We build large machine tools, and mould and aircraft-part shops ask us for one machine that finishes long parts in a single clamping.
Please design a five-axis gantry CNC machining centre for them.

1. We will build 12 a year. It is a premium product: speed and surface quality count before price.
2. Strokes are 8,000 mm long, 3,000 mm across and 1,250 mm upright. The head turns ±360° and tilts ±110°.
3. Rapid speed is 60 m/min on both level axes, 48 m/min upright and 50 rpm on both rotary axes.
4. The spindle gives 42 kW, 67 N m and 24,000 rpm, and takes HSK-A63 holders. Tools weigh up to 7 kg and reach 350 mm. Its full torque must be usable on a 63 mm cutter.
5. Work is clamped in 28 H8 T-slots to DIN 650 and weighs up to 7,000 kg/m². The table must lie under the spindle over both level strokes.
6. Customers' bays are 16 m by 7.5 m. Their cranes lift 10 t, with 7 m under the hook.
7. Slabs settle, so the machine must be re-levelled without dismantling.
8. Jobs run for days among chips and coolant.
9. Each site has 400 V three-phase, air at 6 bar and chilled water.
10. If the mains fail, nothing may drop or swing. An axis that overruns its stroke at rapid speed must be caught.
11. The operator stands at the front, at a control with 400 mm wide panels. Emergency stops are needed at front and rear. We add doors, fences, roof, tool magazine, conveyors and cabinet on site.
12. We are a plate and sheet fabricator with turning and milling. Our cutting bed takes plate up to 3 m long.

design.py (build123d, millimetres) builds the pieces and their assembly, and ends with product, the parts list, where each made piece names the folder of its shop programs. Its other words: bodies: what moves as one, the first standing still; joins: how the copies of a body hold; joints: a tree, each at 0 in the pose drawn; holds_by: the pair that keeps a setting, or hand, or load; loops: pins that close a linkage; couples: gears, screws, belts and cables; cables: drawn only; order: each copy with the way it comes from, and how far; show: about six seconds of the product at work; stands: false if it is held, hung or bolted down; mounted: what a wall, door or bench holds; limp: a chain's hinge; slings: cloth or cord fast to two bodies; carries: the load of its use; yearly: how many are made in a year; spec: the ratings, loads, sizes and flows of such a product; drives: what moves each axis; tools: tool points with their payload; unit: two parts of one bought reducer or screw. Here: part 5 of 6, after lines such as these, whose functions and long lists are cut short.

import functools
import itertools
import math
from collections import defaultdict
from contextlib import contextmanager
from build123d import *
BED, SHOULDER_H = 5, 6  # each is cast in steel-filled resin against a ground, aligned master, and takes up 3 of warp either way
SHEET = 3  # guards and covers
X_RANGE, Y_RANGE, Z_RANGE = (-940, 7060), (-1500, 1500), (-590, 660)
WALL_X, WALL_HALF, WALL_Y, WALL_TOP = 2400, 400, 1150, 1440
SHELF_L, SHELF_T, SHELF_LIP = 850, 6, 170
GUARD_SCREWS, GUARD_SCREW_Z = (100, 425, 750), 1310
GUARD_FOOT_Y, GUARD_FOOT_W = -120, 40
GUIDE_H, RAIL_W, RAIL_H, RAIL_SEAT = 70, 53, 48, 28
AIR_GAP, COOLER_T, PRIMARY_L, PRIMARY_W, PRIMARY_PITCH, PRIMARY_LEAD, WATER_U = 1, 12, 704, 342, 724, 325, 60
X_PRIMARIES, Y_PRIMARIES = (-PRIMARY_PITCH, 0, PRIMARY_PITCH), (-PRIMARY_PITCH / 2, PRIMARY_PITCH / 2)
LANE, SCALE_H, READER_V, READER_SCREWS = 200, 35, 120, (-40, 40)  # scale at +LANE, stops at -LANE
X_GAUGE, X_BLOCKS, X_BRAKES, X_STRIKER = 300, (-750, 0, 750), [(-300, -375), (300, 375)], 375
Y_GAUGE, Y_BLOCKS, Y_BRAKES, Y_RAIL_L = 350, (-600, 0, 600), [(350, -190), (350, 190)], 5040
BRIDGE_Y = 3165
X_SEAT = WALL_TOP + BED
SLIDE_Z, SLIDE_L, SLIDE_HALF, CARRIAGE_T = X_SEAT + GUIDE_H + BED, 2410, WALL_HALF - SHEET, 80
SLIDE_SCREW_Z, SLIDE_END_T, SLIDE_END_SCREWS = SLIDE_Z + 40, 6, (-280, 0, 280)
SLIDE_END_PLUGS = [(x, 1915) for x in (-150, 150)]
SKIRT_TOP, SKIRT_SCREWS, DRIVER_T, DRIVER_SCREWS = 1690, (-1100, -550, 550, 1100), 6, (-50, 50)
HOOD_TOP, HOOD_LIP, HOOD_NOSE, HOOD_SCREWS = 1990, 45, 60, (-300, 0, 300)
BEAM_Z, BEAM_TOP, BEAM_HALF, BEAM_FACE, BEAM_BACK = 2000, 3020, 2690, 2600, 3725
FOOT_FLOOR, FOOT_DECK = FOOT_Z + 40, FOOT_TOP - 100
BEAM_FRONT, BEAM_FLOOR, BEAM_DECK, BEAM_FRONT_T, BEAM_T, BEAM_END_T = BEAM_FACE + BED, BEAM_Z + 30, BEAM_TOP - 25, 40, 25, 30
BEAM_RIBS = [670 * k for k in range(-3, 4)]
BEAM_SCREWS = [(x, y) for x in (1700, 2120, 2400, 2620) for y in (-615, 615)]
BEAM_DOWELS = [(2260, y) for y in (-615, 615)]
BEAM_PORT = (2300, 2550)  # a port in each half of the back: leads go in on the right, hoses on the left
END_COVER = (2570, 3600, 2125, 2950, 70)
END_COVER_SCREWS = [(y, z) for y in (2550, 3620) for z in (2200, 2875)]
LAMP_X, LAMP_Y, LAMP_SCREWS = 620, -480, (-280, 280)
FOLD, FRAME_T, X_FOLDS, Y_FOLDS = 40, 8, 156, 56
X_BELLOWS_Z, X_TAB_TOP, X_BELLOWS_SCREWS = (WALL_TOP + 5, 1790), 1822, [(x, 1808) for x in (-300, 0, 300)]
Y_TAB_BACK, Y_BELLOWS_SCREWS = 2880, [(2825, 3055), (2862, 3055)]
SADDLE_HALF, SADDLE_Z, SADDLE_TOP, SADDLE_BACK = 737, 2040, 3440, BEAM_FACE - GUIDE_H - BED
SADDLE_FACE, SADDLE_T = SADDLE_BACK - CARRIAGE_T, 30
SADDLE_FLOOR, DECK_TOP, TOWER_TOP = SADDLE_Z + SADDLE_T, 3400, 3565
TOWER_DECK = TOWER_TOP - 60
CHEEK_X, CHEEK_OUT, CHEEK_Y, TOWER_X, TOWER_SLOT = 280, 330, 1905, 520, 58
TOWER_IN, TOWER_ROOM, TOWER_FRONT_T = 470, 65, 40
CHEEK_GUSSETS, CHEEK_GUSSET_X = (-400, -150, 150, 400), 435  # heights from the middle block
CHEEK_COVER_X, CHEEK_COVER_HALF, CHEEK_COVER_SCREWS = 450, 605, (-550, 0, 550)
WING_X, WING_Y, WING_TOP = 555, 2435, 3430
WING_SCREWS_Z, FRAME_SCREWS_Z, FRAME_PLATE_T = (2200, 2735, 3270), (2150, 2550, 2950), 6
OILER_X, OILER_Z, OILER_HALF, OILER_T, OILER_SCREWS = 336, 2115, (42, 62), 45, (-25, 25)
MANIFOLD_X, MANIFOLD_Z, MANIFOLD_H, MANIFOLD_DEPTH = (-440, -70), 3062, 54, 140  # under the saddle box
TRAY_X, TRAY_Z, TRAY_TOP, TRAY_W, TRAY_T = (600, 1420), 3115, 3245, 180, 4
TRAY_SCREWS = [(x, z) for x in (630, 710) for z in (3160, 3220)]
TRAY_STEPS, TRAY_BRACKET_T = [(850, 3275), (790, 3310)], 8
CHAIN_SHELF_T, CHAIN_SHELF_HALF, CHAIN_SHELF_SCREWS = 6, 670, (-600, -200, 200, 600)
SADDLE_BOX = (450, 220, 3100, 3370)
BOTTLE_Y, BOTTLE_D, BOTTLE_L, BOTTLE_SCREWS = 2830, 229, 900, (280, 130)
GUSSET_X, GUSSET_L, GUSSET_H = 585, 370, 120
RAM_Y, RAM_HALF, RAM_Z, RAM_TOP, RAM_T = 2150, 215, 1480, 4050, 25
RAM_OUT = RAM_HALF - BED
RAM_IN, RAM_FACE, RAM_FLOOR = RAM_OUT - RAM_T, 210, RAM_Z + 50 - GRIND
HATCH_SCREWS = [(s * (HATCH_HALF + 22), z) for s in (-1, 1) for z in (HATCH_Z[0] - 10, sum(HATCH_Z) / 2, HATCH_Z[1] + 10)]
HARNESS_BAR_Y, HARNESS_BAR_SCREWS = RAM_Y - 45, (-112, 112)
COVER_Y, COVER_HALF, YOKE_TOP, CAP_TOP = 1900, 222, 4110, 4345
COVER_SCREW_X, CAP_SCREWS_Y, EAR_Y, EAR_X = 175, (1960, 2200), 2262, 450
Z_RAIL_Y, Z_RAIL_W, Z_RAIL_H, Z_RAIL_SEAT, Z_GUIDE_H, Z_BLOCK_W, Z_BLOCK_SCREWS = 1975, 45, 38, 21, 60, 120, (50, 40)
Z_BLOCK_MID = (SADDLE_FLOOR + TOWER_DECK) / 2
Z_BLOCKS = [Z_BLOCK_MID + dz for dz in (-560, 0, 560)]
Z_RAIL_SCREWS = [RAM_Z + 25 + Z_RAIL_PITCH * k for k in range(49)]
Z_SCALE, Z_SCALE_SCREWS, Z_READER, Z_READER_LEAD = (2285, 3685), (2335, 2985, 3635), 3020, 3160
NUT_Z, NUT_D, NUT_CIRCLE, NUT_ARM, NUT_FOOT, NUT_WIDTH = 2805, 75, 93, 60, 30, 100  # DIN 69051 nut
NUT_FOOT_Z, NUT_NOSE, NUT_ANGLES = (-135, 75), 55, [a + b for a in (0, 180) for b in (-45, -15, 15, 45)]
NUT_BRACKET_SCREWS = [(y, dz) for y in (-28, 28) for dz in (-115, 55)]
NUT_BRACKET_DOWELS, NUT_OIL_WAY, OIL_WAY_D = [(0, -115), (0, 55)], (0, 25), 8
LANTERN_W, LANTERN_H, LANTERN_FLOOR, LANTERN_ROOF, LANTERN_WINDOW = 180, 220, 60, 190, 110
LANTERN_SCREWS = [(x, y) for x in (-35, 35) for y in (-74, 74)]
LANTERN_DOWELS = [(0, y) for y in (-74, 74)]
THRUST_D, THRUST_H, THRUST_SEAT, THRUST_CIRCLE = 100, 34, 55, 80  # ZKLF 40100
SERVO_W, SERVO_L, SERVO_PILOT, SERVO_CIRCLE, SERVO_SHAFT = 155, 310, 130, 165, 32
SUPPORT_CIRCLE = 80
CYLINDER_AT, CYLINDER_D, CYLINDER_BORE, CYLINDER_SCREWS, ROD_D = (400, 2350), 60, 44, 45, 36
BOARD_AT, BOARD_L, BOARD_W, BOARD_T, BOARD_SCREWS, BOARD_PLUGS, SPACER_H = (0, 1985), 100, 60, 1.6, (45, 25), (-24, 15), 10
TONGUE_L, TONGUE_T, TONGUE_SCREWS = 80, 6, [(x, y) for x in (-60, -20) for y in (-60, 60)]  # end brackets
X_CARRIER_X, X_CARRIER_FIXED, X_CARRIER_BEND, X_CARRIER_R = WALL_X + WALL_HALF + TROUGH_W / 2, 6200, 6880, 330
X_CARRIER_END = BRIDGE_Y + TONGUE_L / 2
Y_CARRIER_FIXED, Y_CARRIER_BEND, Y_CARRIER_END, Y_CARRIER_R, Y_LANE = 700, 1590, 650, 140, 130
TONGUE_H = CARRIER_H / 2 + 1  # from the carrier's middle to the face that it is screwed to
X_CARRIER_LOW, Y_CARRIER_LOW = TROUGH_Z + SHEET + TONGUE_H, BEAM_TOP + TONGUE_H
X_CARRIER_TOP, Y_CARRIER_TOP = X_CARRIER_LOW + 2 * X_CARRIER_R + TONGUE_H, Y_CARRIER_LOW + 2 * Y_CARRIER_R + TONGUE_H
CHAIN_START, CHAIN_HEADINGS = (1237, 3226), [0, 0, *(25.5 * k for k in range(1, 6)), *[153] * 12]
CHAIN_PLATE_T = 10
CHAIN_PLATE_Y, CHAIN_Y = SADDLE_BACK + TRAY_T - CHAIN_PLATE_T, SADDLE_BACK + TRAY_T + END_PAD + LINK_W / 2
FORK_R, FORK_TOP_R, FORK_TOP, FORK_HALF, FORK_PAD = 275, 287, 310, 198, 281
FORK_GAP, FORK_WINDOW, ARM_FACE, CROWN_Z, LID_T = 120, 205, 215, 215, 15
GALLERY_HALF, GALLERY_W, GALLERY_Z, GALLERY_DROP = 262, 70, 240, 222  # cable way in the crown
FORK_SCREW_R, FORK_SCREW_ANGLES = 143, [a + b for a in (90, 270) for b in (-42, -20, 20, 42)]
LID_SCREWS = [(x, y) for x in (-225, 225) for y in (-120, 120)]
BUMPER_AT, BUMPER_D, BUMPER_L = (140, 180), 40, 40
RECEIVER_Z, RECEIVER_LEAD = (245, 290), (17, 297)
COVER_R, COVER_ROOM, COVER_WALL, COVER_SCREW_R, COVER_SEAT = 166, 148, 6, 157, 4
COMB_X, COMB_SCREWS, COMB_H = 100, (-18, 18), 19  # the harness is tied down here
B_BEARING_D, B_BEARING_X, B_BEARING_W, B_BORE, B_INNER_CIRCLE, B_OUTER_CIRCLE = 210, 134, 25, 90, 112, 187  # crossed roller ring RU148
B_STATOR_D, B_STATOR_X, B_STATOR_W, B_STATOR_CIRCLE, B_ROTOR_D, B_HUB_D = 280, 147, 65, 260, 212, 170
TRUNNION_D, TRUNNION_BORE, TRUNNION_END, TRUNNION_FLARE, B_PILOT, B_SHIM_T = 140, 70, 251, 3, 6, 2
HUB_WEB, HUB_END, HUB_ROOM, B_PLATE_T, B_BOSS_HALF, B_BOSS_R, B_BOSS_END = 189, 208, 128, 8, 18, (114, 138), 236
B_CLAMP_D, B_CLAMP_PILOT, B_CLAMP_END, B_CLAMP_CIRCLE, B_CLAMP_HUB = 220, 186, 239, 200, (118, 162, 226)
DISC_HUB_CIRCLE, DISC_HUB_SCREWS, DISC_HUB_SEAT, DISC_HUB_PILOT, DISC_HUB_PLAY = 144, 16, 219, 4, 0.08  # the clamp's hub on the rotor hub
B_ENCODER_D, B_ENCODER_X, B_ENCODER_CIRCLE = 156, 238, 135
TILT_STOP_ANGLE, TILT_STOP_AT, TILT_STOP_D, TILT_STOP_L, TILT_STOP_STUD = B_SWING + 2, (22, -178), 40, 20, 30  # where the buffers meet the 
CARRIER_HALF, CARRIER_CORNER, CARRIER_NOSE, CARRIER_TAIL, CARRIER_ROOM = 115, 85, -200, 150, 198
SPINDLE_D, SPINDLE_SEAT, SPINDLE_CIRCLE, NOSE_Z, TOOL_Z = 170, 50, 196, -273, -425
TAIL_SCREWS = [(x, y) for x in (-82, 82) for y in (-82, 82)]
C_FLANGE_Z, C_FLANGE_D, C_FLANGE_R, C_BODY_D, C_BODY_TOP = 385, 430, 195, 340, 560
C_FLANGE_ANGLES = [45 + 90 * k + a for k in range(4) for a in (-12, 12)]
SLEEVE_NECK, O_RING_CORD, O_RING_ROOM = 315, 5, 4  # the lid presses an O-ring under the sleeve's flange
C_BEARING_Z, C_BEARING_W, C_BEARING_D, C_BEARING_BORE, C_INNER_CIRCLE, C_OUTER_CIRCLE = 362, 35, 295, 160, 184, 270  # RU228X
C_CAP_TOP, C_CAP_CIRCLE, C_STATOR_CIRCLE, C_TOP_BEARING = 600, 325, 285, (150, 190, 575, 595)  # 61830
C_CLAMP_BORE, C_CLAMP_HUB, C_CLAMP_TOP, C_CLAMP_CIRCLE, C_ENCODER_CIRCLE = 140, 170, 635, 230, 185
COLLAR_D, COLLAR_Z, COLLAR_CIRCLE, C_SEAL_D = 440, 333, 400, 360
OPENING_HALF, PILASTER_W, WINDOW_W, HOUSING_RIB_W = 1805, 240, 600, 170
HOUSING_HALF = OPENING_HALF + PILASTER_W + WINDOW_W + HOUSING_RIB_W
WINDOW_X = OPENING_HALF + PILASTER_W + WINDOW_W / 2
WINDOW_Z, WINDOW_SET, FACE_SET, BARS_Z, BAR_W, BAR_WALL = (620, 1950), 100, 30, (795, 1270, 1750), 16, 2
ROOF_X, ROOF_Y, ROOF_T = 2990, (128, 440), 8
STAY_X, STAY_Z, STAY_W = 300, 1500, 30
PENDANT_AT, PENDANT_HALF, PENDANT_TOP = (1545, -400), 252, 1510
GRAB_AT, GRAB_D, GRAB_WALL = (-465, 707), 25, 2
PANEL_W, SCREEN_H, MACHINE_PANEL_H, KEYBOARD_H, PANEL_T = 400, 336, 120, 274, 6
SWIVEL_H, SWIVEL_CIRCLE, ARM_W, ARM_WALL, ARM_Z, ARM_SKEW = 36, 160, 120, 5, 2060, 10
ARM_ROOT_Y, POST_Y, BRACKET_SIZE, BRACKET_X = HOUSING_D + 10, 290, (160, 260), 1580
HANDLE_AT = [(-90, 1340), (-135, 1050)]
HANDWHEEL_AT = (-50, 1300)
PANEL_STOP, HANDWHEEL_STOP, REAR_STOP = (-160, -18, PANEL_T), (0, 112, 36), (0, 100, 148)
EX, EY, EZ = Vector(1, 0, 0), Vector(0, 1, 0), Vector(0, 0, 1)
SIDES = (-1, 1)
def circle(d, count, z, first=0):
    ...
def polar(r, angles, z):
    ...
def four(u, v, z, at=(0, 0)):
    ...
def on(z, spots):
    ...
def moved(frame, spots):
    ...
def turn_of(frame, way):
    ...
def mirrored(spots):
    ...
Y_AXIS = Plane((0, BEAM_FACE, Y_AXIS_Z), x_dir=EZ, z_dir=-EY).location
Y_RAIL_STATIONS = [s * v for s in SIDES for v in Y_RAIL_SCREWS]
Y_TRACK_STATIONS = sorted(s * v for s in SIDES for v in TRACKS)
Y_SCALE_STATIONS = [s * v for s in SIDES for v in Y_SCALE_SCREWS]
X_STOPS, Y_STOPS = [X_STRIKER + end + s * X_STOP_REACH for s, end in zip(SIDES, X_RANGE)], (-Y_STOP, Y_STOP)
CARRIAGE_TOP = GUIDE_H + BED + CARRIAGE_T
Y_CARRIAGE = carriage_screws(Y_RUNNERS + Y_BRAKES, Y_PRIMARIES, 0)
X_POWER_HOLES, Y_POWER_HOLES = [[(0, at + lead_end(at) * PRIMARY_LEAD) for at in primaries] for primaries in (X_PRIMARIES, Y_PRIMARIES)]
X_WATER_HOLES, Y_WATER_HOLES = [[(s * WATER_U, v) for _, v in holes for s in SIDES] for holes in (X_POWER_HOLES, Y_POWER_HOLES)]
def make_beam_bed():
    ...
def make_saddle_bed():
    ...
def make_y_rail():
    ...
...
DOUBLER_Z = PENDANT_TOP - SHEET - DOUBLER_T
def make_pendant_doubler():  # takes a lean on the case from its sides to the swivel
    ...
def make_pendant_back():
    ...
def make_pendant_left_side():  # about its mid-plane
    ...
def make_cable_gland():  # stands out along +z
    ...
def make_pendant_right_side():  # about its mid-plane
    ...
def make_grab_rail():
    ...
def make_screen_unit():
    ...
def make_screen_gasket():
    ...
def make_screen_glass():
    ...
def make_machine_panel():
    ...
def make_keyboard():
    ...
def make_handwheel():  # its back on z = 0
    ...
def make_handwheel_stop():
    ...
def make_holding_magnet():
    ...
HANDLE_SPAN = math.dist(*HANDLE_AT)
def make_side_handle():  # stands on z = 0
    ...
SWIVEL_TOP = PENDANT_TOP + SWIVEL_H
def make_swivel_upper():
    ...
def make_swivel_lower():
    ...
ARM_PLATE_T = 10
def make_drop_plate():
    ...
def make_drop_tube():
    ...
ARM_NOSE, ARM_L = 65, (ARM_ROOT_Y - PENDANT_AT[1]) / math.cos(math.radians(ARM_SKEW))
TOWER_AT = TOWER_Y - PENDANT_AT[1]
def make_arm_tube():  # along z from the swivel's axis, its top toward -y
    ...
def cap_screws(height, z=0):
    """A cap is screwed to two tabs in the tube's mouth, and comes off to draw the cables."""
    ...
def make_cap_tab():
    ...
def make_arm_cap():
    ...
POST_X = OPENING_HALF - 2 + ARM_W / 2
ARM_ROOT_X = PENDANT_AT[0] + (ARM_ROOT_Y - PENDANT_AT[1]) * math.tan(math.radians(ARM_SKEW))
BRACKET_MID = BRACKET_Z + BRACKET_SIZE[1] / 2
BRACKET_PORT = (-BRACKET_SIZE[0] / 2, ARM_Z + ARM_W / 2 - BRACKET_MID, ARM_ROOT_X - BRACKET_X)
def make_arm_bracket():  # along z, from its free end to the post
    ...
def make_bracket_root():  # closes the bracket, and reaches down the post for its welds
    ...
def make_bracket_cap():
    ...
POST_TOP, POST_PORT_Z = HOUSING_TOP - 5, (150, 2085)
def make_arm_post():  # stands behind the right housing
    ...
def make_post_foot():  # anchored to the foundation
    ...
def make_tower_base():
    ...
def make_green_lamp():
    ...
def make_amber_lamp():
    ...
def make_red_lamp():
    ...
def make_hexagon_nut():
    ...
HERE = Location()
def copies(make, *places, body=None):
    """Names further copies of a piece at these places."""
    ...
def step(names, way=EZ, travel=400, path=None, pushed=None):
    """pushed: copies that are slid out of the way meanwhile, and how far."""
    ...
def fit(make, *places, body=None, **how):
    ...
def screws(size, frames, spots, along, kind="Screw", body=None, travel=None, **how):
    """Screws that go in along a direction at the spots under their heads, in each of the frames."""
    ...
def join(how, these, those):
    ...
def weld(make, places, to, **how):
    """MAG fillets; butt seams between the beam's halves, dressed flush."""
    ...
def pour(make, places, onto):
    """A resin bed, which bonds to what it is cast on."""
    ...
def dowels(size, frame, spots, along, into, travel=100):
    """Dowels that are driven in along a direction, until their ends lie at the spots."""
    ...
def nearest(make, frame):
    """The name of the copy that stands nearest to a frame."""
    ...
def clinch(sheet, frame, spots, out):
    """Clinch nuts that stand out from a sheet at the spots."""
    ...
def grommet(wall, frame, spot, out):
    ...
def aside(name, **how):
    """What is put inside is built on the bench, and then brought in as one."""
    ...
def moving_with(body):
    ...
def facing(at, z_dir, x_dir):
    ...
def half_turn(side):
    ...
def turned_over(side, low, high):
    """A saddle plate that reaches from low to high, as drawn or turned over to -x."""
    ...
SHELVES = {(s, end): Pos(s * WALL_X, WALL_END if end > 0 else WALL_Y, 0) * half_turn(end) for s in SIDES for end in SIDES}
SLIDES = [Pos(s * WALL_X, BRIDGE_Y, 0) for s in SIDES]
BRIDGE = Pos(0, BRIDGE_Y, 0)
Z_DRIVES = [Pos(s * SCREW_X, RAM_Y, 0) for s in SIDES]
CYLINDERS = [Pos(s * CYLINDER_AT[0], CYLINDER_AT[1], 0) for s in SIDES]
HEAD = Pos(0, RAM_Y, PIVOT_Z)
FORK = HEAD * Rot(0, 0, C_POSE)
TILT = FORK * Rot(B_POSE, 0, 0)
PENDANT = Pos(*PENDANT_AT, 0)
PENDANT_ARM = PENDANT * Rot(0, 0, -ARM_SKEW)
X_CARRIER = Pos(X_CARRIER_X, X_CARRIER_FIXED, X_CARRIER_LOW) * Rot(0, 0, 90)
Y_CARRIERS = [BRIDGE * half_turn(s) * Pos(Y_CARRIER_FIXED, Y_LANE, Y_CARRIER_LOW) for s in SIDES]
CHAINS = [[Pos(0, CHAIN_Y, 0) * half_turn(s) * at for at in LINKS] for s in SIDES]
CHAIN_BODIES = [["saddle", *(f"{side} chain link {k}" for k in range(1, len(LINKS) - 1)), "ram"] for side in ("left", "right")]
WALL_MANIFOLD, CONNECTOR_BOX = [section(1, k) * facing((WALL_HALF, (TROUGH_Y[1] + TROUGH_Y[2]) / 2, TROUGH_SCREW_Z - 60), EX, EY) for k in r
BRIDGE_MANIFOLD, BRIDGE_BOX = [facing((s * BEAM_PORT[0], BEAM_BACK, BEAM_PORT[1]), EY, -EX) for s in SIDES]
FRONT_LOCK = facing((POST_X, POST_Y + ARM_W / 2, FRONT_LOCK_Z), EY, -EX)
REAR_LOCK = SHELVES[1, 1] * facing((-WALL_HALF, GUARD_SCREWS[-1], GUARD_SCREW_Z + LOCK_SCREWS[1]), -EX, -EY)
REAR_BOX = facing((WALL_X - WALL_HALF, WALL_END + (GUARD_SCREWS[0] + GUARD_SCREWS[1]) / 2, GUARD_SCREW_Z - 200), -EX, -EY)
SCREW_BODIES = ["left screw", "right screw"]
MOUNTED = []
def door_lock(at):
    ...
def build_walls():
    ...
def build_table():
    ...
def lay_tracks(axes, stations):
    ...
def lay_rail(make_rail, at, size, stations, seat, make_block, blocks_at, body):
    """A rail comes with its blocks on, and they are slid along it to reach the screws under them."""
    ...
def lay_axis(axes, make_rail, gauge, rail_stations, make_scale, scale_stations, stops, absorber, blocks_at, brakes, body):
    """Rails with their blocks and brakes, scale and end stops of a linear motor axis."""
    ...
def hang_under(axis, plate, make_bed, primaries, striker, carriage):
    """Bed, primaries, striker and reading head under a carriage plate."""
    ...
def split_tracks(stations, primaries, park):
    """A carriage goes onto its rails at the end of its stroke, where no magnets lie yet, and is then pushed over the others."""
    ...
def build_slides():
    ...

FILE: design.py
def build_beam():
    halves = [BRIDGE * half_turn(s) for s in SIDES]
    back_y = BEAM_BACK - BEAM_T / 2
    with moving_with("bridge"):
        with aside("beam", travel=1200):
            bottom = fit(make_beam_bottom, halves[0])
            bottom += weld(make_beam_bottom, halves[1:], bottom)
            ribs = [weld(make_beam_rib, [Pos(x, 0, 0)], [b for b, s in zip(bottom, SIDES) if x * s >= 0])[0] for x in BEAM_RIBS]
            fronts, backs, tops = [], [], []
            for s, sole, make in zip(SIDES, bottom, (make_beam_front_left, make_beam_front_right)):
                under = [sole] + [rib for rib, x in zip(ribs, BEAM_RIBS) if x * s >= 0]
                fronts += weld(make, [HERE], under + fronts, way=-EY)
                backs += weld(make_beam_back, [Pos(0, back_y, 0) * half_turn(s)], under + backs, way=EY)
            for at, front, back in zip(halves, fronts, backs):
                tops += weld(make_beam_top, [at], [front, back] + tops)
            for s, *plates in zip(SIDES, bottom, fronts, backs, tops):
                weld(make_beam_end, [Pos(s * (BEAM_HALF + BEAM_END_T / 2), 0, 0)], plates, way=EX * s)
        screws("M20x70", BRIDGE, mirrored(on(BEAM_FLOOR, BEAM_SCREWS)), -EZ)
        for s, at in zip(SIDES, SLIDES):
            dowels("20x70", BRIDGE * half_turn(s), on(BEAM_FLOOR - 2, BEAM_DOWELS), -EZ, [nearest(make_foot_top, at)])
        pour(make_beam_bed, [Y_AXIS], fronts)
        lay_axis([Y_AXIS], make_y_rail, Y_GAUGE, Y_RAIL_STATIONS, make_y_scale, Y_SCALE_STATIONS, Y_STOPS, (make_absorber_body, make_absorber_rod), Y_BLOCKS, Y_BRAKES, "saddle")
        lamps = [BRIDGE * Pos(s * LAMP_X, LAMP_Y, BEAM_Z) for s in SIDES]
        fit(make_work_lamp, *lamps, way=-EZ)
        screws("M6x16", lamps, [(x, 0, -5) for x in LAMP_SCREWS], EZ)
        for make, at in ((make_bridge_manifold, BRIDGE_MANIFOLD), (make_bridge_box, BRIDGE_BOX)):
            fit(make, at, way=EY)
            screws("M10x25", at, on(4, BRIDGE_BOX_EARS), -EZ, travel=250)


def build_saddle():
    first, later = split_tracks(Y_TRACK_STATIONS, Y_PRIMARIES, -Y_RANGE[1])
    with moving_with("bridge"):
        lay_tracks([Y_AXIS], first)
    with moving_with("saddle"), aside("saddle", path=[EX * Y_RANGE[1], EY * -900]):
        back = fit(make_saddle_back, HERE)
        for s in SIDES:
            upright, between = turned_over(s, SADDLE_FLOOR, TOWER_DECK), turned_over(s, SADDLE_FLOOR, DECK_TOP - SADDLE_T)
            sole = weld(make_saddle_sole, [turned_over(s, SADDLE_Z, SADDLE_FLOOR)], back, way=-EY)
            webs = weld(make_saddle_web, [between, between * Pos(TOWER_IN - CHEEK_X, 0, 0)], back + sole, way=-EY)
            deck = weld(make_saddle_deck, [turned_over(s, DECK_TOP - SADDLE_T, DECK_TOP)], back + webs, way=-EY)
            rear = weld(make_tower_rear, [upright], sole + webs + deck, way=-EY)
            side = weld(make_tower_side, [upright], sole + rear, way=-EY)
            front = weld(make_tower_front, [Pos(0, TOWER_FRONT + TOWER_FRONT_T / 2, 0) * half_turn(s)], sole + side, way=-EY)
            cheek = weld(make_guide_cheek, [upright], sole + front, way=-EY)
            weld(make_cheek_gusset, [Pos(0, 0, Z_BLOCK_MID + dz) * turned_over(s, 0, 0) for dz in CHEEK_GUSSETS], front + cheek, way=-EY)
            weld(make_tower_top, [turned_over(s, TOWER_DECK, TOWER_TOP)], rear + side + front + cheek)
        hang_under(Y_AXIS, back, make_saddle_bed, Y_PRIMARIES, 0, Y_CARRIAGE)
        fit(make_reading_head, Z_READER_AT, way=-EY)
        screws("M6x90", HERE, [(0, SADDLE_BACK, Z_READER + v) for v in READER_SCREWS], -EY)
    with moving_with("saddle"):
        screws("M14x110", Y_AXIS, on(CARRIAGE_TOP, Y_CARRIAGE["M14x110"]), -EZ)
        with moving_with("bridge"):
            lay_tracks([Y_AXIS], later)
        for at in CYLINDERS:
            step(copies(make_cylinder_barrel, at) + copies(make_cylinder_rod, at, body="ram"), travel=1600)
        screws("M10x45", CYLINDERS, four(CYLINDER_SCREWS, CYLINDER_SCREWS, CYLINDER_SEAT), -EZ)


def build_ram():
    rails = [facing((s * RAM_HALF, Z_RAIL_Y, 0), EX * s, EY * s) for s in SIDES]
    brackets = [at * Pos(0, 0, NUT_Z) * half_turn(s) for s, at in zip(SIDES, Z_DRIVES)]
    with moving_with("ram"), aside("ram", travel=2800):
        flange = fit(make_ram_flange, HERE)
        walls = weld(make_ram_front, [HERE], flange) + weld(make_ram_back, [HERE], flange)
        sides = [weld(make_ram_side, [Pos(s * (RAM_OUT + RAM_IN) / 2, 0, 0)], flange + walls, way=EX * s) for s in SIDES]
        weld(make_ram_yoke, [HERE], walls + sides[0] + sides[1])
        for s, at, side in zip(SIDES, rails, sides):
            pour(make_z_rail_bed, [at], side)
            lay_rail(make_z_rail, at, "M12x45", Z_RAIL_SCREWS, Z_RAIL_SEAT, make_z_block, Z_BLOCKS, "saddle")
        scale = facing((0, RAM_Y + RAM_FACE + BED, 0), EY, -EX)
        pour(make_scale_bed, [scale], walls[1:])
        fit(make_z_scale, scale, way=EY)
        screws("M6x35", scale, [(0, z, 20) for z in Z_SCALE_SCREWS], -EZ)
        for s, at, side in zip(SIDES, brackets, sides):
            pour(make_bracket_bed, [at], side)
            fit(make_nut_bracket, at, way=EX * s)
            screws("M16x55", at, [(NUT_FOOT - NUT_REACH, y, dz) for y, dz in NUT_BRACKET_SCREWS], -EX, travel=300)
            dowels("10x50", at, [(NUT_FOOT - NUT_REACH - 2, y, dz) for y, dz in NUT_BRACKET_DOWELS], -EX, side, 300)
        for at, bracket, body in zip(Z_DRIVES, brackets, SCREW_BODIES):
            step(copies(make_ball_screw, at, body=body) + copies(make_ball_nut, bracket), travel=900)
        screws("M10x35", brackets, polar(NUT_CIRCLE / 2, NUT_ANGLES, 18), -EZ)
    with moving_with("saddle"):
        for k, (s, at) in enumerate(zip(SIDES, rails), 1):
            pour(make_block_bed, [at * Pos(0, z, 0) for z in Z_BLOCKS], [f"Guide cheek-{k}"])
            screws("M12x80", HERE, [(s * CHEEK_OUT, y, z) for mid in Z_BLOCKS for y, z, _ in four(*Z_BLOCK_SCREWS, 0, (Z_RAIL_Y, mid))], EX * -s)
        fit(make_hexagon_nut, *[at * Pos(0, 0, YOKE_TOP) for at in CYLINDERS], body="ram", travel=60)
        for k, (s, at, body) in enumerate(zip(SIDES, Z_DRIVES, SCREW_BODIES), 1):
            shaft, top = [f"Ball screw-{k}"], [f"Tower top-{k}"]
            low, lantern, thrust, servo = [at * Pos(0, 0, z) for z in (SADDLE_Z, LANTERN_Z, THRUST_Z, SERVO_Z)]
            ring = copies(make_support_ring, low, body=body)
            step(copies(make_support_housing, low) + ring, -EZ, 100)
            screws("M8x40", low, circle(SUPPORT_CIRCLE, 4, -20, 45), EZ)
            dowels("10x50", lantern, on(25, LANTERN_DOWELS), -EZ, top)
            pour(make_lantern_bed, [lantern * half_turn(s)], top)
            fit(make_motor_lantern, lantern, travel=300)
            screws("M12x100", lantern, on(LANTERN_FLOOR, LANTERN_SCREWS), -EZ, travel=280)
            step(copies(make_thrust_outer_ring, thrust) + copies(make_thrust_inner_ring, thrust, body=body), travel=200)
            screws("M8x50", thrust, circle(THRUST_CIRCLE, 4, THRUST_H, 45), -EZ, travel=200)
            fit(make_lock_nut, at * Pos(0, 0, LOCKNUT_Z), body=body, travel=150)
            fit(make_screw_key, at, body=body, way=EY, travel=120)
            fit(make_coupling, at, body=body, travel=150)
            step(copies(make_servo_stator, servo) + copies(make_servo_rotor, servo, body=body), travel=100)
            screws("M10x35", servo, circle(SERVO_CIRCLE, 4, 16, 45), -EZ, travel=450)
            screws("M8x20", at, [(0, -33, z) for z in SET_SCREWS_Z], EY, "Set screw", body, travel=100)
            join("press", ring, shaft)

def build_head():
    with moving_with("ram"):
        with aside("C cartridge", way=-EZ, travel=330):
            fit(make_c_housing, HEAD)
            step(copies(make_c_bearing_inner, FORK, body="fork") + copies(make_c_bearing_outer, HEAD), -EZ)
            screws("M10x45", HEAD, circle(C_OUTER_CIRCLE, 12, C_BEARING_Z + 11), EZ)
            sleeve = fit(make_c_sleeve, FORK, body="fork", way=-EZ)
            screws("M10x45", FORK, circle(C_INNER_CIRCLE, 12, C_BEARING_TOP - 11), -EZ, body="fork", travel=350)
            join("press", fit(make_c_rotor, FORK, body="fork"), sleeve)  # shrunk on
            fit(make_c_stator, HEAD)
            fit(make_c_cap, HEAD)
            screws("M6x50", HEAD, circle(C_CAP_CIRCLE, 16, C_CAP_TOP, 11.25), -EZ)
            screws("M8x60", HEAD, circle(C_STATOR_CIRCLE, 6, C_CAP_TOP), -EZ)
            inner = copies(make_c_top_bearing_inner, FORK, body="fork")
            step(inner + copies(make_c_top_bearing_outer, HEAD))
            join("press", inner, sleeve)
            hub = copies(make_c_clamp_hub, FORK, body="fork")
            step(hub + copies(make_c_clamp, HEAD))
            join("press", hub, sleeve)
            screws("M8x40", HEAD, circle(C_CLAMP_CIRCLE, 12, C_CLAMP_TOP - 9), -EZ)
            drum = copies(make_c_encoder_drum, FORK, body="fork")
            step(drum + copies(make_c_encoder, HEAD))
            join("press", drum, sleeve)  # shrunk on
            screws("M5x30", HEAD, circle(C_ENCODER_CIRCLE, 4, C_CLAMP_TOP + 20, 45), -EZ)
        screws("M16x80", HEAD, polar(C_FLANGE_R, C_FLANGE_ANGLES, C_FLANGE_Z), EZ, travel=700)
        fit(make_ram_hatch, HERE, way=EY, travel=60)
        screws("M6x14", HERE, [(x, RAM_Y + RAM_FACE + SHEET, z) for x, z in HATCH_SCREWS], -EY)
        with aside("ram cover", way=-EY):
            clinch(fit(make_ram_cover, HERE), HERE, on(RAM_TOP - SHEET, COVER_TOP_SCREWS), -EZ)
        screws("M6x14", HERE, on(RAM_Z - SHEET, COVER_LOW_SCREWS), EZ)
        screws("M6x70", HERE, on(YOKE_TOP, COVER_TOP_SCREWS), -EZ)
        with aside("collar", way=-EZ, travel=120):
            collar = fit(make_c_collar, HEAD)
            join("press", fit(make_c_seal, HEAD, way=-EZ), collar)
            fit(make_breather, HEAD * BREATHER, way=turn_of(BREATHER, EZ), travel=40)
        screws("M6x65", HEAD, circle(COLLAR_CIRCLE, 4, COLLAR_Z), EZ)
    with moving_with("fork"):
        fit(make_lid_seal, FORK * Pos(0, 0, SLEEVE_SHOULDER - O_RING_ROOM / 2), way=-EZ, travel=60)
        with aside("fork", way=-EZ, travel=100):
            fork = fit(make_fork, FORK)
            combs = [FORK * Pos(s * COMB_X, 0, GALLERY_Z) for s in SIDES]
            fit(make_harness_comb, *combs, travel=100)
            screws("M5x16", combs, [(0, y, 8) for y in COMB_SCREWS], -EZ, travel=100)
            fit(make_fork_lid, FORK)
            screws("M6x25", FORK, on(FORK_TOP + LID_T, LID_SCREWS), -EZ)
        screws("M12x130", FORK, polar(FORK_SCREW_R, FORK_SCREW_ANGLES, FORK_WINDOW), EZ, travel=700)
        with moving_with("tilt"), aside("spindle carrier", way=turn_of(FORK, -EY), travel=600):
            out = turn_of(TILT, -EZ)
            fit(make_spindle_carrier, TILT)
            shaft = copies(make_spindle_shaft, TILT, body="spindle")
            step(copies(make_spindle_housing, TILT) + copies(make_spindle_plug, *[TILT * half_turn(s) for s in SIDES]) + shaft, out, 450)
            screws("M8x40", TILT, polar(SPINDLE_CIRCLE / 2, SPINDLE_ANGLES, SPINDLE_FLANGE_Z + 9), EZ)
            fit(make_tail_cap, TILT, way=-out)
            screws("M6x16", TILT, on(CARRIER_TAIL + 4, TAIL_SCREWS), -EZ)
            fit(make_coolant_nozzle, *[TILT * facing(at, -EZ, EX) for at in NOZZLES], way=out, travel=100)
        for k, arm in enumerate(ARMS):
            fixed, turning, out = FORK * arm, TILT * arm, {"way": turn_of(FORK * arm, EZ), "travel": 200}
            join("press", fit(make_b_seal, fixed, **out), fork)
            trunnion = fit(make_trunnion, turning, body="tilt", **out)
            fit(make_bearing_shim, turning, body="tilt", **out)
            step(copies(make_b_bearing_outer, fixed) + copies(make_b_bearing_inner, turning, body="tilt"), **out)
            screws("M8x30", fixed, circle(B_OUTER_CIRCLE, 12, B_BEARING_END - 9), -EZ, travel=150)
            with moving_with("tilt"):
                with aside(f"B rotor {k + 1}", **out):
                    hub = fit(make_rotor_hub, turning)
                    join("press", fit(make_b_rotor, turning, **out), hub)  # shrunk on
                screws("M8x90", turning, circle(B_INNER_CIRCLE, 12, HUB_WEB), -EZ, travel=200)
                fit(make_b_clamp_hub, turning, **out)
                screws("M6x20", turning, circle(DISC_HUB_CIRCLE, DISC_HUB_SCREWS, DISC_HUB_SEAT), -EZ, travel=80)
            fit(make_b_stator, fixed, **out)
            fit(make_arm_plate, fixed, **out)
            screws("M6x90", fixed, circle(B_STATOR_CIRCLE, 12, B_PLATE_END, 15), -EZ, travel=170)
            fit(make_b_clamp, fixed, **out)
            screws("M6x20", fixed, circle(B_CLAMP_CIRCLE, 12, B_CLAMP_END - 7), -EZ, travel=80)
            if k == 0:
                union = copies(make_union_sleeve, turning, body="tilt")
                step(union + copies(make_union_core, fixed), **out)
                join("press", union, trunnion)
                screws("M4x20", fixed, UNION_SCREWS, -EZ, travel=80)
            else:
                drum = copies(make_b_encoder_drum, turning, body="tilt")
                step(drum + copies(make_b_encoder, fixed), **out)
                join("press", drum, trunnion)  # shrunk on
                screws("M4x14", fixed, circle(B_ENCODER_CIRCLE, 4, TRUNNION_END - 4), -EZ, travel=80)
            with aside(f"arm cover {k + 1}", **out):
                cover = fit(make_fork_cover, fixed * ARM.inverse())  # bedded in liquid sealant, as are lid and tail cap; screws in through holes take thread sealant
                join("glue", fit(make_cover_gasket, fixed * ARM.inverse(), travel=20), cover)
            screws("M5x14", fixed * Pos(0, 0, ARM_FACE + COVER_SEAT), COVER_SCREWS, -EZ, travel=100)
        fit(make_buffer, *[FORK * facing((s * BUMPER_AT[0], -FORK_HALF, BUMPER_AT[1]), -EY, EX) for s in SIDES], way=turn_of(FORK, -EY), travel=100)
        for at in TILT_STOPS:
            for make in (make_tilt_stop_seat, make_tilt_stop):
                fit(make, FORK * at, path=[turn_of(FORK * at, EZ) * (TILT_STOP_STUD + 2), turn_of(FORK, EY) * math.copysign(300, at.position.Y)])
        receiver = FORK * facing((-FORK_PAD, 0, RECEIVER_MID), -EX, -EY)
        fit(make_probe_receiver, receiver, way=turn_of(FORK, -EX), travel=100)
        screws("M5x25", receiver, [(0, z - RECEIVER_MID, 17) for z in RECEIVER_Z], -EZ)
    with moving_with("spindle"):
        with aside("tool", way=turn_of(TILT, -EZ), travel=100):
            holder = fit(make_tool_holder, TILT)
            join("press", fit(make_cutter, TILT, way=turn_of(TILT, -EZ), travel=100), holder)  # shrink fit
        join("press", holder, shaft)


def lay_carrier(make, at, end, radius, fixed, driven, **how):
    """end: where the upper run ends, from the fixed end."""
    brackets = copies(make_fixed_bracket, at, body=fixed) + copies(make_driven_bracket, at * Pos(end, 0, 2 * radius) * Rot(180, 0, 0), body=driven)
    step(copies(make, at, body=fixed) + brackets, **how)
    screws("M6x16", at, on(TONGUE_T - TONGUE_H, TONGUE_SCREWS), -EZ, body=fixed)


def build_chains():
    with moving_with("saddle"):
        box = facing((0, SADDLE_BACK, SADDLE_BOX_Z), EY, EX)
        fit(make_saddle_box, box, way=EY)
        screws("M8x20", HERE, [(x, SADDLE_BACK + 4, SADDLE_BOX_Z + dz) for x, dz in SADDLE_BOX_EARS], -EY, travel=250)
        fluids = facing((MANIFOLD_MID, SADDLE_BACK, MANIFOLD_Z), EY, EX)
        fit(make_saddle_manifold, fluids, way=EY)
        screws("M8x20", fluids, on(4, MANIFOLD_EARS), -EZ, travel=250)
        fit(make_chain_tray, *[Pos(s * TRAY_MID, 0, 0) for s in SIDES], way=EY)
        fit(make_tray_bracket, *[Pos(0, SADDLE_BACK + TRAY_T + TRAY_BRACKET_T / 2, 0) * half_turn(s) for s in SIDES])
        screws("M10x30", HERE, mirrored([(x, SADDLE_BACK + TRAY_T + TRAY_BRACKET_T, z) for x, z in TRAY_SCREWS]), -EY)
        for at in Y_CARRIERS:
            lay_carrier(make_y_carrier, at, Y_CARRIER_END - Y_CARRIER_FIXED, Y_CARRIER_R, "bridge", "saddle")
        with aside("carrier shelf", travel=600):
            shelf = fit(make_carrier_shelf, HERE)
            weld(make_shelf_gusset, [Pos(s * GUSSET_X, 0, 0) for s in SIDES], shelf, way=-EZ)
        screws("M10x25", HERE, [(x, SADDLE_BACK + CHAIN_SHELF_T, CHAIN_SHELF_SCREW_Z) for x in CHAIN_SHELF_SCREWS], -EY)
        screws("M6x12", HERE, on(CHAIN_SHELF_TOP, SHELF_TONGUE_SCREWS), -EZ)
        fit(make_accumulator, Pos(0, BOTTLE_Y, CHAIN_SHELF_TOP))
        screws("M6x12", HERE, four(*BOTTLE_SCREWS, CHAIN_SHELF_TOP + 6, (0, BOTTLE_Y)), -EZ, travel=200)
    with moving_with("ram"):
        fit(make_chain_plate, HERE)
        screws("M10x25", HERE, [(x, CHAIN_PLATE_Y + CHAIN_PLATE_T, z) for x, z in CHAIN_PLATE_SCREWS], -EY)
        makes = [make_end_link, *((make_inner_link, make_outer_link)[k % 2] for k in range(len(CHAIN_HEADINGS))), make_end_link]
        for places, bodies in zip(CHAINS, CHAIN_BODIES):
            step([copies(make, at, body=body)[0] for make, at, body in zip(makes, places, bodies)], travel=1300)
        screws("M8x20", HERE, mirrored([(x, SADDLE_BACK, z) for x, z in FIXED_END_SCREWS]), EY, body="saddle")
        screws("M8x25", HERE, mirrored([(x, CHAIN_PLATE_Y, z) for x, z in RAM_END_SCREWS]), EY)
        posts = four(*BOARD_SCREWS, YOKE_TOP, BOARD_AT)
        fit(make_board_spacer, *[Pos(*at) for at in posts], travel=50)
        fit(make_sensor_board, Pos(*BOARD_AT, YOKE_TOP + SPACER_H), travel=50)
        screws("M3x6", Pos(0, 0, SPACER_H + BOARD_T), posts, -EZ)
        bar = Pos(0, HARNESS_BAR_Y, YOKE_TOP)
        fit(make_harness_bar, bar, travel=50)
        screws("M6x25", bar, [(x, 0, 13) for x in HARNESS_BAR_SCREWS], -EZ)
        fit(make_ram_cap, HERE)
        for s in SIDES:
            screws("M6x14", HERE, [(s * (RAM_HALF + SHEET), y, RAM_TOP + 35) for y in CAP_SCREWS_Y], EX * -s, travel=30)


def build_covers():
    with moving_with("bridge"):
        ends = [at * half_turn(end) for at in SLIDES for end in SIDES]
        fit(make_slide_end, *ends)
        screws("M10x25", ends, [(x, SLIDE_REACH, SLIDE_SCREW_Z) for x in SLIDE_END_SCREWS], -EY)
        screws("M6x10", ends, [(x, SLIDE_REACH, z) for x, z in SLIDE_END_PLUGS], -EY)  # blank the holes for lifting eyes
        for s in SIDES:
            fit(make_front_bellows, Pos(s * WALL_X, WALL_Y - SHELF_L + SHELF_T, 0), path=[EZ * 150, EX * s * 1100])
        fit(make_rear_bellows, *[Pos(s * WALL_X, BRIDGE_Y + SLIDE_REACH, 0) for s in SIDES])
        screws("M6x14", ends, [(x, SLIDE_REACH + FRAME_T, z) for x, z in X_BELLOWS_SCREWS], -EY)
        screws("M6x14", list(SHELVES.values()), [(x, SHELF_L - SHELF_T - FRAME_T, z) for x, z in X_BELLOWS_SCREWS], EY, body="frame")
        for s, at in zip(SIDES, SLIDES):
            for t in SIDES:
                skirt = at * Pos(t * (SLIDE_HALF + SHEET / 2), 0, 0)
                fit(make_slide_skirt, skirt, way=EX * t, travel=600)
                screws("M8x16", skirt, [(t * SHEET / 2, y, SLIDE_SCREW_Z) for y in SKIRT_SCREWS + (() if s + t == 2 else DRIVER_SCREWS)], EX * -t)
        for at, end in zip(ends, SIDES * 2):
            fit(make_foot_hood, at, way=EY * end, travel=700)
        screws("M6x12", ends, [(x, HOOD_SCREW_Y, HOOD_TOP) for x in HOOD_SCREWS], -EZ)
        driver = SLIDES[1] * Pos(WALL_HALF, 0, 0)
        lay_carrier(make_x_carrier, X_CARRIER, X_CARRIER_END - X_CARRIER_FIXED, X_CARRIER_R, "frame", "bridge", path=[EY * 150, EZ * 700])
        fit(make_carrier_driver, driver)
        screws("M8x25", driver, [(DRIVER_T, y, SLIDE_SCREW_Z) for y in DRIVER_SCREWS], -EX)
        screws("M6x12", driver, on(X_CARRIER_TOP + DRIVER_T, DRIVER_TONGUE_SCREWS), -EZ)
        for s in SIDES:
            plate_x, end_x = s * (SADDLE_HALF + FRAME_PLATE_T), s * (BEAM_HALF + BEAM_END_T)
            with moving_with("saddle"):
                fit(make_bellows_plate, Pos(plate_x - s * FRAME_PLATE_T / 2, 0, 0), way=EX * s, travel=100)
                screws("M6x16", HERE, [(plate_x, FRAME_SCREW_Y, z) for z in FRAME_SCREWS_Z], EX * -s)
                fit(make_wing_cover, turned_over(s, SADDLE_Z, WING_TOP), way=-EY)
                screws("M6x14", HERE, [(s * (SADDLE_HALF + SHEET), WING_SCREW_Y, z) for z in WING_SCREWS_Z], EX * -s)
                screws("M6x14", HERE, [(s * WING_SCREW_X, TOWER_REAR - SHEET, z) for z in WING_FRONT_SCREWS], EY)
                fit(make_cheek_cover, turned_over(s, SADDLE_FLOOR, TOWER_DECK), way=-EY)
                screws("M6x14", HERE, [(s * TOWER_SIDE_MID, TOWER_FRONT - SHEET, Z_BLOCK_MID + dz) for dz in CHEEK_COVER_SCREWS], EY)
                oiler = Pos(0, 0, OILER_Z) * turned_over(s, 0, 0)
                fit(make_oil_distributor, oiler, way=-EY)
                screws("M6x50", oiler, [(CHEEK_MID, CHEEK_Y - OILER_T + 7, dz) for dz in OILER_SCREWS], EY)
                fit(make_beam_bellows, Pos((plate_x + s * BEAM_HALF) / 2, 0, 0), way=-EY)
                screws("M6x14", HERE, [(plate_x + s * FRAME_T, y, z) for y, z in Y_BELLOWS_SCREWS], EX * -s)
            screws("M6x20", HERE, [(s * (BEAM_HALF - FRAME_T), y, z) for y, z in Y_BELLOWS_SCREWS], EX * s)
            fit(make_beam_end_cover, Pos(end_x, 0, 0) * turned_over(s, *END_COVER[2:4]), way=EX * s)
            screws("M8x20", HERE, [(end_x + s * SHEET, y, z) for y, z in END_COVER_SCREWS], EX * -s, travel=120)
    for s in SIDES:
        for t in SIDES:
            panel_at = Pos(s * WALL_X + t * (WALL_HALF + SHEET / 2), WALL_Y, 0)
            with aside(f"{'left' if s < 0 else 'right'} {'inner' if s * t < 0 else 'outer'} guard panel", way=EX * t, travel=300):
                guard = fit(make_guard_panel, panel_at)
                foot = panel_at * Pos(-t * (SHEET + GUARD_FOOT_W) / 2, GUARD_FOOT_Y, 0)
                weld(make_guard_foot_block, [foot], guard, way=EX * -t)
                fit(make_guard_foot, foot, way=-EZ, travel=100)
            if s > 0:
                grommet(guard, panel_at, (t * SHEET / 2, POST_Y - WALL_Y, POST_PORT_Z[0]), EX * t)
            screws("M6x10", panel_at, [(t * SHEET / 2, -y, GUARD_SCREW_Z) for y in GUARD_SCREWS], EX * -t)


def build_housings():
    edges = (OPENING_HALF, OPENING_HALF + PILASTER_W - SHEET, HOUSING_HALF - HOUSING_RIB_W, HOUSING_HALF - SHEET)
    for s, make_face_of in zip(SIDES, (make_left_housing_face, make_right_housing_face)):
        at = lambda x, y=0, z=0: Pos(s * x, y, z)
        with aside(f"{'left' if s < 0 else 'right'} housing", way=-EY):
            sill = fit(make_sill, at(HOUSING_HALF / 2))
            cheeks = weld(make_pilaster_cheek, [at(x + SHEET / 2) for x in edges[:2]], sill) + weld(make_rib_cheek, [at(x + SHEET / 2) for x in edges[2:]], sill)
            weld(make_window_panel, [at(WINDOW_X)], cheeks[1:3], way=-EY)
            weld(make_window_ledge, [at(WINDOW_X, bow(z + dz, FACE_SET + SHEET), z + dz / 2) for z, dz in zip(WINDOW_Z, (-SHEET, SHEET))], cheeks[1:3], way=-EY)
            weld(make_window_bar, [at(WINDOW_X, bow(z, WINDOW_SET - BAR_W / 2 - 1), z) * Rot(-bow_angle(z, WINDOW_SET), 0, 0) for z in BARS_Z], cheeks[1:3], way=-EY)
            weld(make_face_of, [at(WINDOW_X)], cheeks[:3], way=-EY)
            weld(make_rib_face, [at(HOUSING_HALF - HOUSING_RIB_W / 2)], cheeks[2:], way=-EY)
            back = weld(make_housing_back, [at((OPENING_HALF + HOUSING_HALF) / 2)], sill + cheeks[::3], way=EY)
            weld(make_housing_roof, [at((OPENING_HALF + ROOF_X) / 2)], back + cheeks[::3])
            weld(make_housing_stay, [at(WALL_X + t * STAY_X, 0, STAY_Z) for t in SIDES], back, way=EY)
        screws("M10x20", SHELVES[s, -1], mirrored([(STAY_X, SHELF_L - SHELF_T, STAY_Z)]), EY)
        MOUNTED.extend(sill)

def build_pendant():
    post, top = Pos(POST_X, POST_Y, 0), ARM_Z + ARM_W
    bracket = facing((BRACKET_X, ARM_ROOT_Y + BRACKET_SIZE[0] / 2, BRACKET_MID), EX, EY)
    arm = PENDANT_ARM * facing((0, 0, ARM_Z + ARM_W / 2), EY, EX)
    with aside("pendant arm", way=-EX, travel=600):
        foot = fit(make_post_foot, post)
        upright = weld(make_arm_post, [post], foot)
        root = weld(make_bracket_root, [bracket], upright, way=-EX)
        box = weld(make_arm_bracket, [bracket], root, way=-EX)
        tube = weld(make_arm_tube, [arm], box, way=-EY)
        drop = weld(make_drop_tube, [PENDANT_ARM], tube, way=-EZ)
        weld(make_drop_plate, [PENDANT_ARM], drop, way=-EZ)
        mouths = [(make_bracket_cap, bracket, BRACKET_SIZE[1], box), (make_arm_cap, arm * Pos(0, 0, -ARM_NOSE), ARM_W, tube)]
        for _, at, height, host in mouths:
            weld(make_cap_tab, [at * Pos(*spot) for spot in cap_screws(height)], host, way=turn_of(at, -EZ), travel=40)
        for s, z in zip((1, -1), POST_PORT_Z):
            grommet(upright, post, (s * ARM_W / 2, 0, z), EX * s)
        grommet(box, bracket, Vector(BRACKET_PORT) + EX * ARM_WALL, EX)
        grommet(tube, arm, (0, ARM_W / 2 - ARM_WALL, 0), -EY)
        for make, at, height, _ in mouths:
            fit(make, at, way=turn_of(at, -EZ), travel=40)
            screws("M6x10", at, cap_screws(height, -SHEET), EZ)
    MOUNTED.extend(foot)
    door_lock(FRONT_LOCK)
    tower = PENDANT_ARM * Pos(0, TOWER_AT, top)
    step([name for make in (make_tower_base, make_green_lamp, make_amber_lamp, make_red_lamp) for name in copies(make, tower)])
    with moving_with("pendant"), aside("pendant", way=-EZ, travel=100):
        face = fit(make_pendant_face, PENDANT)
        doubler = weld(make_pendant_doubler, [PENDANT], face, way=-EZ, travel=60)
        sides = [weld(make, [PENDANT * Pos(s * (CASE_HALF + SHEET / 2), 0, 0)], face + doubler, way=EX * s)[0] for s, make in zip(SIDES, (make_pendant_left_side, make_pendant_right_side))]
        clinch(sides[1:], PENDANT, [(CASE_HALF, y, z) for y, z in HANDLE_AT], -EX)
        weld(make_pendant_back, [PENDANT], sides, way=EY)
        weld(make_grab_rail, [PENDANT * Pos(0, *GRAB_AT)], sides, way=-EZ)
        step(copies(make_swivel_lower, PENDANT) + copies(make_swivel_upper, PENDANT_ARM, body="frame"))
        screws("M8x25", PENDANT, circle(SWIVEL_CIRCLE, 4, DOUBLER_Z, 45), EZ, path=[EZ * -90, EY * -400])  # with an angled key, through the screen's opening
        for (frame, height), makes in zip(PANELS, ((make_screen_unit, make_screen_gasket, make_screen_glass), (make_machine_panel,), (make_keyboard,))):
            step([name for make in makes for name in copies(make, PENDANT * frame)], turn_of(frame, EZ), 100)
            screws("M3x10", PENDANT * frame, panel_screws(height, PANEL_T), -EZ)
        stop = PENDANT * PANELS[1][0] * Pos(*PANEL_STOP)
        fit(make_stop_button, stop, way=turn_of(stop, EZ), travel=100)
        (y0, z0), (y1, z1) = HANDLE_AT
        handle = PENDANT * facing((PENDANT_HALF, (y0 + y1) / 2, (z0 + z1) / 2), EX, Vector(0, y0 - y1, z0 - z1).cross(EX))
        fit(make_side_handle, handle, way=EX)
        screws("M6x20", handle, [(0, s * HANDLE_SPAN / 2, 10) for s in SIDES], -EZ, travel=100)
        fit(make_cable_gland, PENDANT * facing((-PENDANT_HALF, *COIL_PORT), -EX, EY), way=-EX, travel=40)
        magnet = copies(make_holding_magnet, HANDWHEEL)
        step(copies(make_handwheel, HANDWHEEL) + copies(make_handwheel_stop, HANDWHEEL * Pos(*HANDWHEEL_STOP)) + magnet, -EX)
        join("magnet", magnet, sides[:1])
    screws("M6x20", PENDANT_ARM, circle(140, 4, SWIVEL_TOP + ARM_PLATE_T), -EZ)


HANDWHEEL = PENDANT * facing((-PENDANT_HALF, *HANDWHEEL_AT), -EX, UPPER_FACE.y_dir.cross(-EX))

for stage in (build_walls, build_table, build_slides, build_beam, build_saddle, build_ram, build_head, build_chains, build_housings, build_covers, build_pendant):
    stage()



CABLES = []
POWER, SIGNAL, FLUID, CORD = "#e8701a rubber", "#2f8f4e rubber", "#2d62c4 rubber", "black rubber"
X_TRUNKS, Y_TRUNKS = [(44, POWER, -56), (44, POWER, -10), (30, SIGNAL, 30), (32, FLUID, 62)], [(36, POWER, -45), (22, SIGNAL, 5), (24, FLUID, 45)]
PORT_PLACES, CHAIN_PLACES = [{side: itertools.count() for side in SIDES} for _ in range(2)]
PORT_PITCH, OIL_D, COIL_X, COIL_Y, COIL_Z, COIL_R, COIL_PITCH = 42, 4, (1177, 1315), -490, (200, 820), 19, 22


def via(body, *points, frame=HERE, radius=None):
    return [(body, at, radius) for at in moved(frame, points)]


def cable(d, finish, corners):
    """A cable through corners, bent on a little over three diameters unless a corner has its own radius."""
    ways = [(b[1] - a[1]).normalized() for a, b in zip(corners, corners[1:])]
    through = [(corners[0][0], corners[0][1], ways[0])]
    for (body, at, radius), before, after in zip(corners[1:], ways, ways[1:]):
        trim = (radius or 3.2 * d) * math.tan(math.radians(before.get_angle(after)) / 2)
        through += [(body, at - before * trim, before), (body, at + after * trim, after)] if trim > 0.5 else [(body, at, after)]
    lay(d, finish, through + [(corners[-1][0], corners[-1][1], ways[-1])])


def lay(d, finish, through):
    CABLES.append({"d": d, "finish": finish, "through": [[body, [round(v, 1) for v in at], [round(v, 4) for v in way]] for body, at, way in through]})


def from_port(finish, x):
    """From the next free place in the bridge box's port, or the manifold's, seven to a row, into the beam and along it to x."""
    side = -1 if finish == FLUID else 1
    place = next(PORT_PLACES[side])
    column, row = place % 7 - 3, place // 7 - 1
    px, pz, y = side * (BEAM_PORT[0] + PORT_PITCH * column), BEAM_PORT[1] + PORT_PITCH * row, 3330 - 45 * column
    return via("bridge", (px, BEAM_BACK, pz), (px, y, pz), *([(x, y, pz)] if abs(x - px) > 500 else []))


def wire_frame():
    box, fluids, outside = CONNECTOR_BOX.position, WALL_MANIFOLD.position, WALL_X + WALL_HALF + 70
    front, back, top, bend = box.Y - WALL_BOX_HALF, box.Y + WALL_BOX_HALF, X_CARRIER_LOW + 2 * X_CARRIER_R, X_CARRIER_BEND + X_CARRIER_R - 5
    for k, (d, finish, lane) in enumerate(X_TRUNKS):
        x, z, side = X_CARRIER_X + lane, BEAM_PORT[1] + 100 * (k - 1), BEAM_PORT[0] - BRIDGE_BOX_HALF[0]
        start, end = [(x, back, X_CARRIER_LOW)], [(x, BRIDGE_Y - 300, z), (x, BEAM_BACK + 100, z), (BEAM_PORT[0] + BRIDGE_BOX_HALF[0], BEAM_BACK + 100, z)]
        if finish == FLUID:  # passes under both boxes
            y, low = BEAM_BACK + 50, BEAM_Z + 150
            start = [(fluids.X + 50, fluids.Y + WALL_BOX_HALF + dy, fluids.Z) for dy in (0, 175)] + [(x, front - 900, 280), (x, back + 25, 280), (x, back + 300, X_CARRIER_LOW)]
            end = [(x, BRIDGE_Y - 300, low), (x, y, low), (200 - side, y, low), (200 - side, y, BEAM_PORT[1]), (-side, y, BEAM_PORT[1])]
        cable(d, finish, via("frame", *start, (x, X_CARRIER_FIXED, X_CARRIER_LOW)) + via("bridge", (x, bend, X_CARRIER_LOW), (x, bend, top), radius=X_CARRIER_R - 5) + via("bridge", (x, BRIDGE_Y - 300, top), *end))
    rear, (lock,) = REAR_BOX.position, moved(REAR_LOCK, [(0, -95, 20)])
    cable(8, SIGNAL, via("frame", (outside, back, 450), (outside, rear.Y, 450), (outside, rear.Y, 950), (rear.X, rear.Y, 950)))
    cable(6, SIGNAL, via("frame", lock, (lock.X, lock.Y, rear.Z), (lock.X, rear.Y + REAR_BOX_HALF[0], rear.Z)))
    (lock,), port_y, port_z = moved(FRONT_LOCK, [(0, -95, 20)]), POST_Y + 7.2, POST_PORT_Z[0]
    cable(6, SIGNAL, via("frame", lock, (lock.X, lock.Y, port_z), (POST_X + 90, lock.Y, port_z), (POST_X + 90, port_y, port_z), (outside + 30, port_y, port_z), (outside + 30, port_y, 760), (outside + 30, front, 760)))
    arm_z, screen, keys = ARM_Z + ARM_W / 2, *(PENDANT * PANELS[k][0] for k in (0, 1))
    port_y = POST_Y - 3.2
    cable(14, SIGNAL, via("frame", (outside, front, 760), (outside, port_y, 760), (outside, port_y, port_z), (POST_X, port_y, port_z), (POST_X, POST_Y, POST_PORT_Z[1]),
                          (POST_X - 110, POST_Y, POST_PORT_Z[1]), (ARM_ROOT_X + 13, POST_Y, arm_z))
          + via("frame", (2.7, 200, arm_z), (2.7, 0, arm_z), (2.7, 0, SWIVEL_TOP), frame=PENDANT_ARM)
          + via("pendant", (2.7, 0, 1420), frame=PENDANT) + via("pendant", (2.7, 60, -100), (2.7, 60, -40), frame=screen))
    cable(5, SIGNAL, via("pendant", (-7, 110, -40), (-7, 110, -70), frame=screen) + via("pendant", (-7, 0, 1450), frame=PENDANT)
          + via("frame", (-7, 0, SWIVEL_TOP), (-7, 0, arm_z), (-7, TOWER_AT - 50, arm_z), (0, TOWER_AT, arm_z + 20), (0, TOWER_AT, arm_z + ARM_W / 2 + 20), frame=PENDANT_ARM))
    cable(6, CORD, via("pendant", (60, -100, -40), (60, -100, -70), frame=screen) + via("pendant", (60, 0, -70), (60, 0, -25), frame=keys))
    u, v, _ = PANEL_STOP
    cable(6, SIGNAL, via("pendant", (u, -100, -40), (u, -100, -70), frame=screen) + via("pendant", (u, v, -70), (u, v, PANEL_T - 10), frame=keys))  # both channels of the stop button
    cable(6, CORD, via("pendant", (100, -20, -25), (100, -20, -60), frame=keys) + via("pendant", (100, 70, -60), (100, 70, -14), frame=PENDANT * PANELS[2][0]))


def coil_lead():
    """The handwheel's lead hangs as a coiled loop, and goes into the pendant's side."""
    (left, right), (low, high) = COIL_X, COIL_Z
    sag = (right - left) / 2
    leg = high - low - sag
    length = 2 * leg + math.pi * sag
    count = 4 * round(length / COIL_PITCH)

    def turn(k):
        s = length * k / count
        angle = min(max(s - leg, 0) / sag, math.pi)
        out, ahead = Vector(math.cos(angle), 0, -math.sin(angle)), Vector(-math.sin(angle), 0, -math.cos(angle))
        middle = Vector(left + sag, COIL_Y, low + sag) + out * sag + ahead * (min(s - leg, 0) + max(s - leg - math.pi * sag, 0))
        spokes = [out, EY, -out, -EY]
        return "pendant", middle + spokes[k % 4] * COIL_R, (spokes[(k + 1) % 4] * 2 * math.pi * COIL_R + ahead * COIL_PITCH).normalized()

    keys = PENDANT * PANELS[1][0]
    stub, port, plug = moved(HANDWHEEL, [(0, -195, 18)]) + moved(PENDANT, [(-PENDANT_HALF, *COIL_PORT)]) + moved(keys, [(-120, -30, -25)])
    lay(6, CORD, [("pendant", stub, turn_of(HANDWHEEL, -EY)), ("pendant", Vector(stub.X, COIL_Y - 12, high + 100), -EZ), *map(turn, range(count + 1)), ("pendant", Vector(left - 5, COIL_Y, high + 100), EZ),
                  ("pendant", port - EX * 30, EX), ("pendant", port + EX * 70, EX), ("pendant", plug, turn_of(keys, EZ))])


def wire_bridge():
    seat = X_SEAT + GUIDE_H
    leads = [*((18, POWER, u, v, seat - COOLER_T) for u, v in X_POWER_HOLES), *((14, FLUID, u, v, seat) for u, v in X_WATER_HOLES), *((8, FLUID, u, v, seat) for u, v in X_BRAKES), (8, SIGNAL, LANE, READER_V, seat)]
    for s in SIDES:
        for d, finish, u, v, z in leads:
            x, y = s * WALL_X + max(min(u, LANE), -LANE), BRIDGE_Y + v
            jog = [(x, y, FOOT_DECK - 50), (s * WALL_X + u, y, FOOT_FLOOR + 80)] if abs(u) > LANE else []
            cable(d, finish, from_port(finish, x) + via("bridge", (x, y, BEAM_Z + 150), *jog, (s * WALL_X + u, y, z)))
        x, y = s * (LAMP_X - 100), BRIDGE_Y + LAMP_Y
        cable(8, CORD, from_port(CORD, x) + via("bridge", (x, y, BEAM_Z + 200), (x, y, BEAM_Z)))
    for s in SIDES:
        for d, finish, lane in Y_TRUNKS:
            x, y, top, bend = s * Y_FEED_X, BRIDGE_Y + s * Y_LANE + lane, Y_CARRIER_LOW + 2 * Y_CARRIER_R, s * (Y_CARRIER_BEND + Y_CARRIER_R - 5)
            turn_x, behind = MANIFOLD_X[1] - 65 + 25 * s if finish == FLUID else s * (300 - 1.5 * lane), SADDLE_BACK + SADDLE_BOX[1]
            end = [(behind + 75, top), (behind + 75, MANIFOLD_Z), (SADDLE_BACK + MANIFOLD_DEPTH, MANIFOLD_Z)] if finish == FLUID else [(behind + 8, SADDLE_BOX[3] - 60)]
            cable(d, finish, from_port(finish, x) + via("bridge", (x, y, BEAM_DECK - 180), (x, y, Y_CARRIER_LOW))
                  + via("bridge", (bend, y, Y_CARRIER_LOW), (bend, y, top), radius=Y_CARRIER_R - 5) + via("saddle", (s * (Y_CARRIER_END - TONGUE_L), y, top))
                  + via("saddle", (turn_x, y, top), *[(turn_x, *at) for at in end]))


def from_manifold(x, lane):
    """To the mouth of a hole in the saddle's back: straight, where the manifold covers it, or from its right end along a lane."""
    return [(x, SADDLE_BACK, MANIFOLD_Z)] if x < 0 else [(MANIFOLD_X[1], SADDLE_BACK + lane, MANIFOLD_Z), (x, SADDLE_BACK + lane, MANIFOLD_Z)]
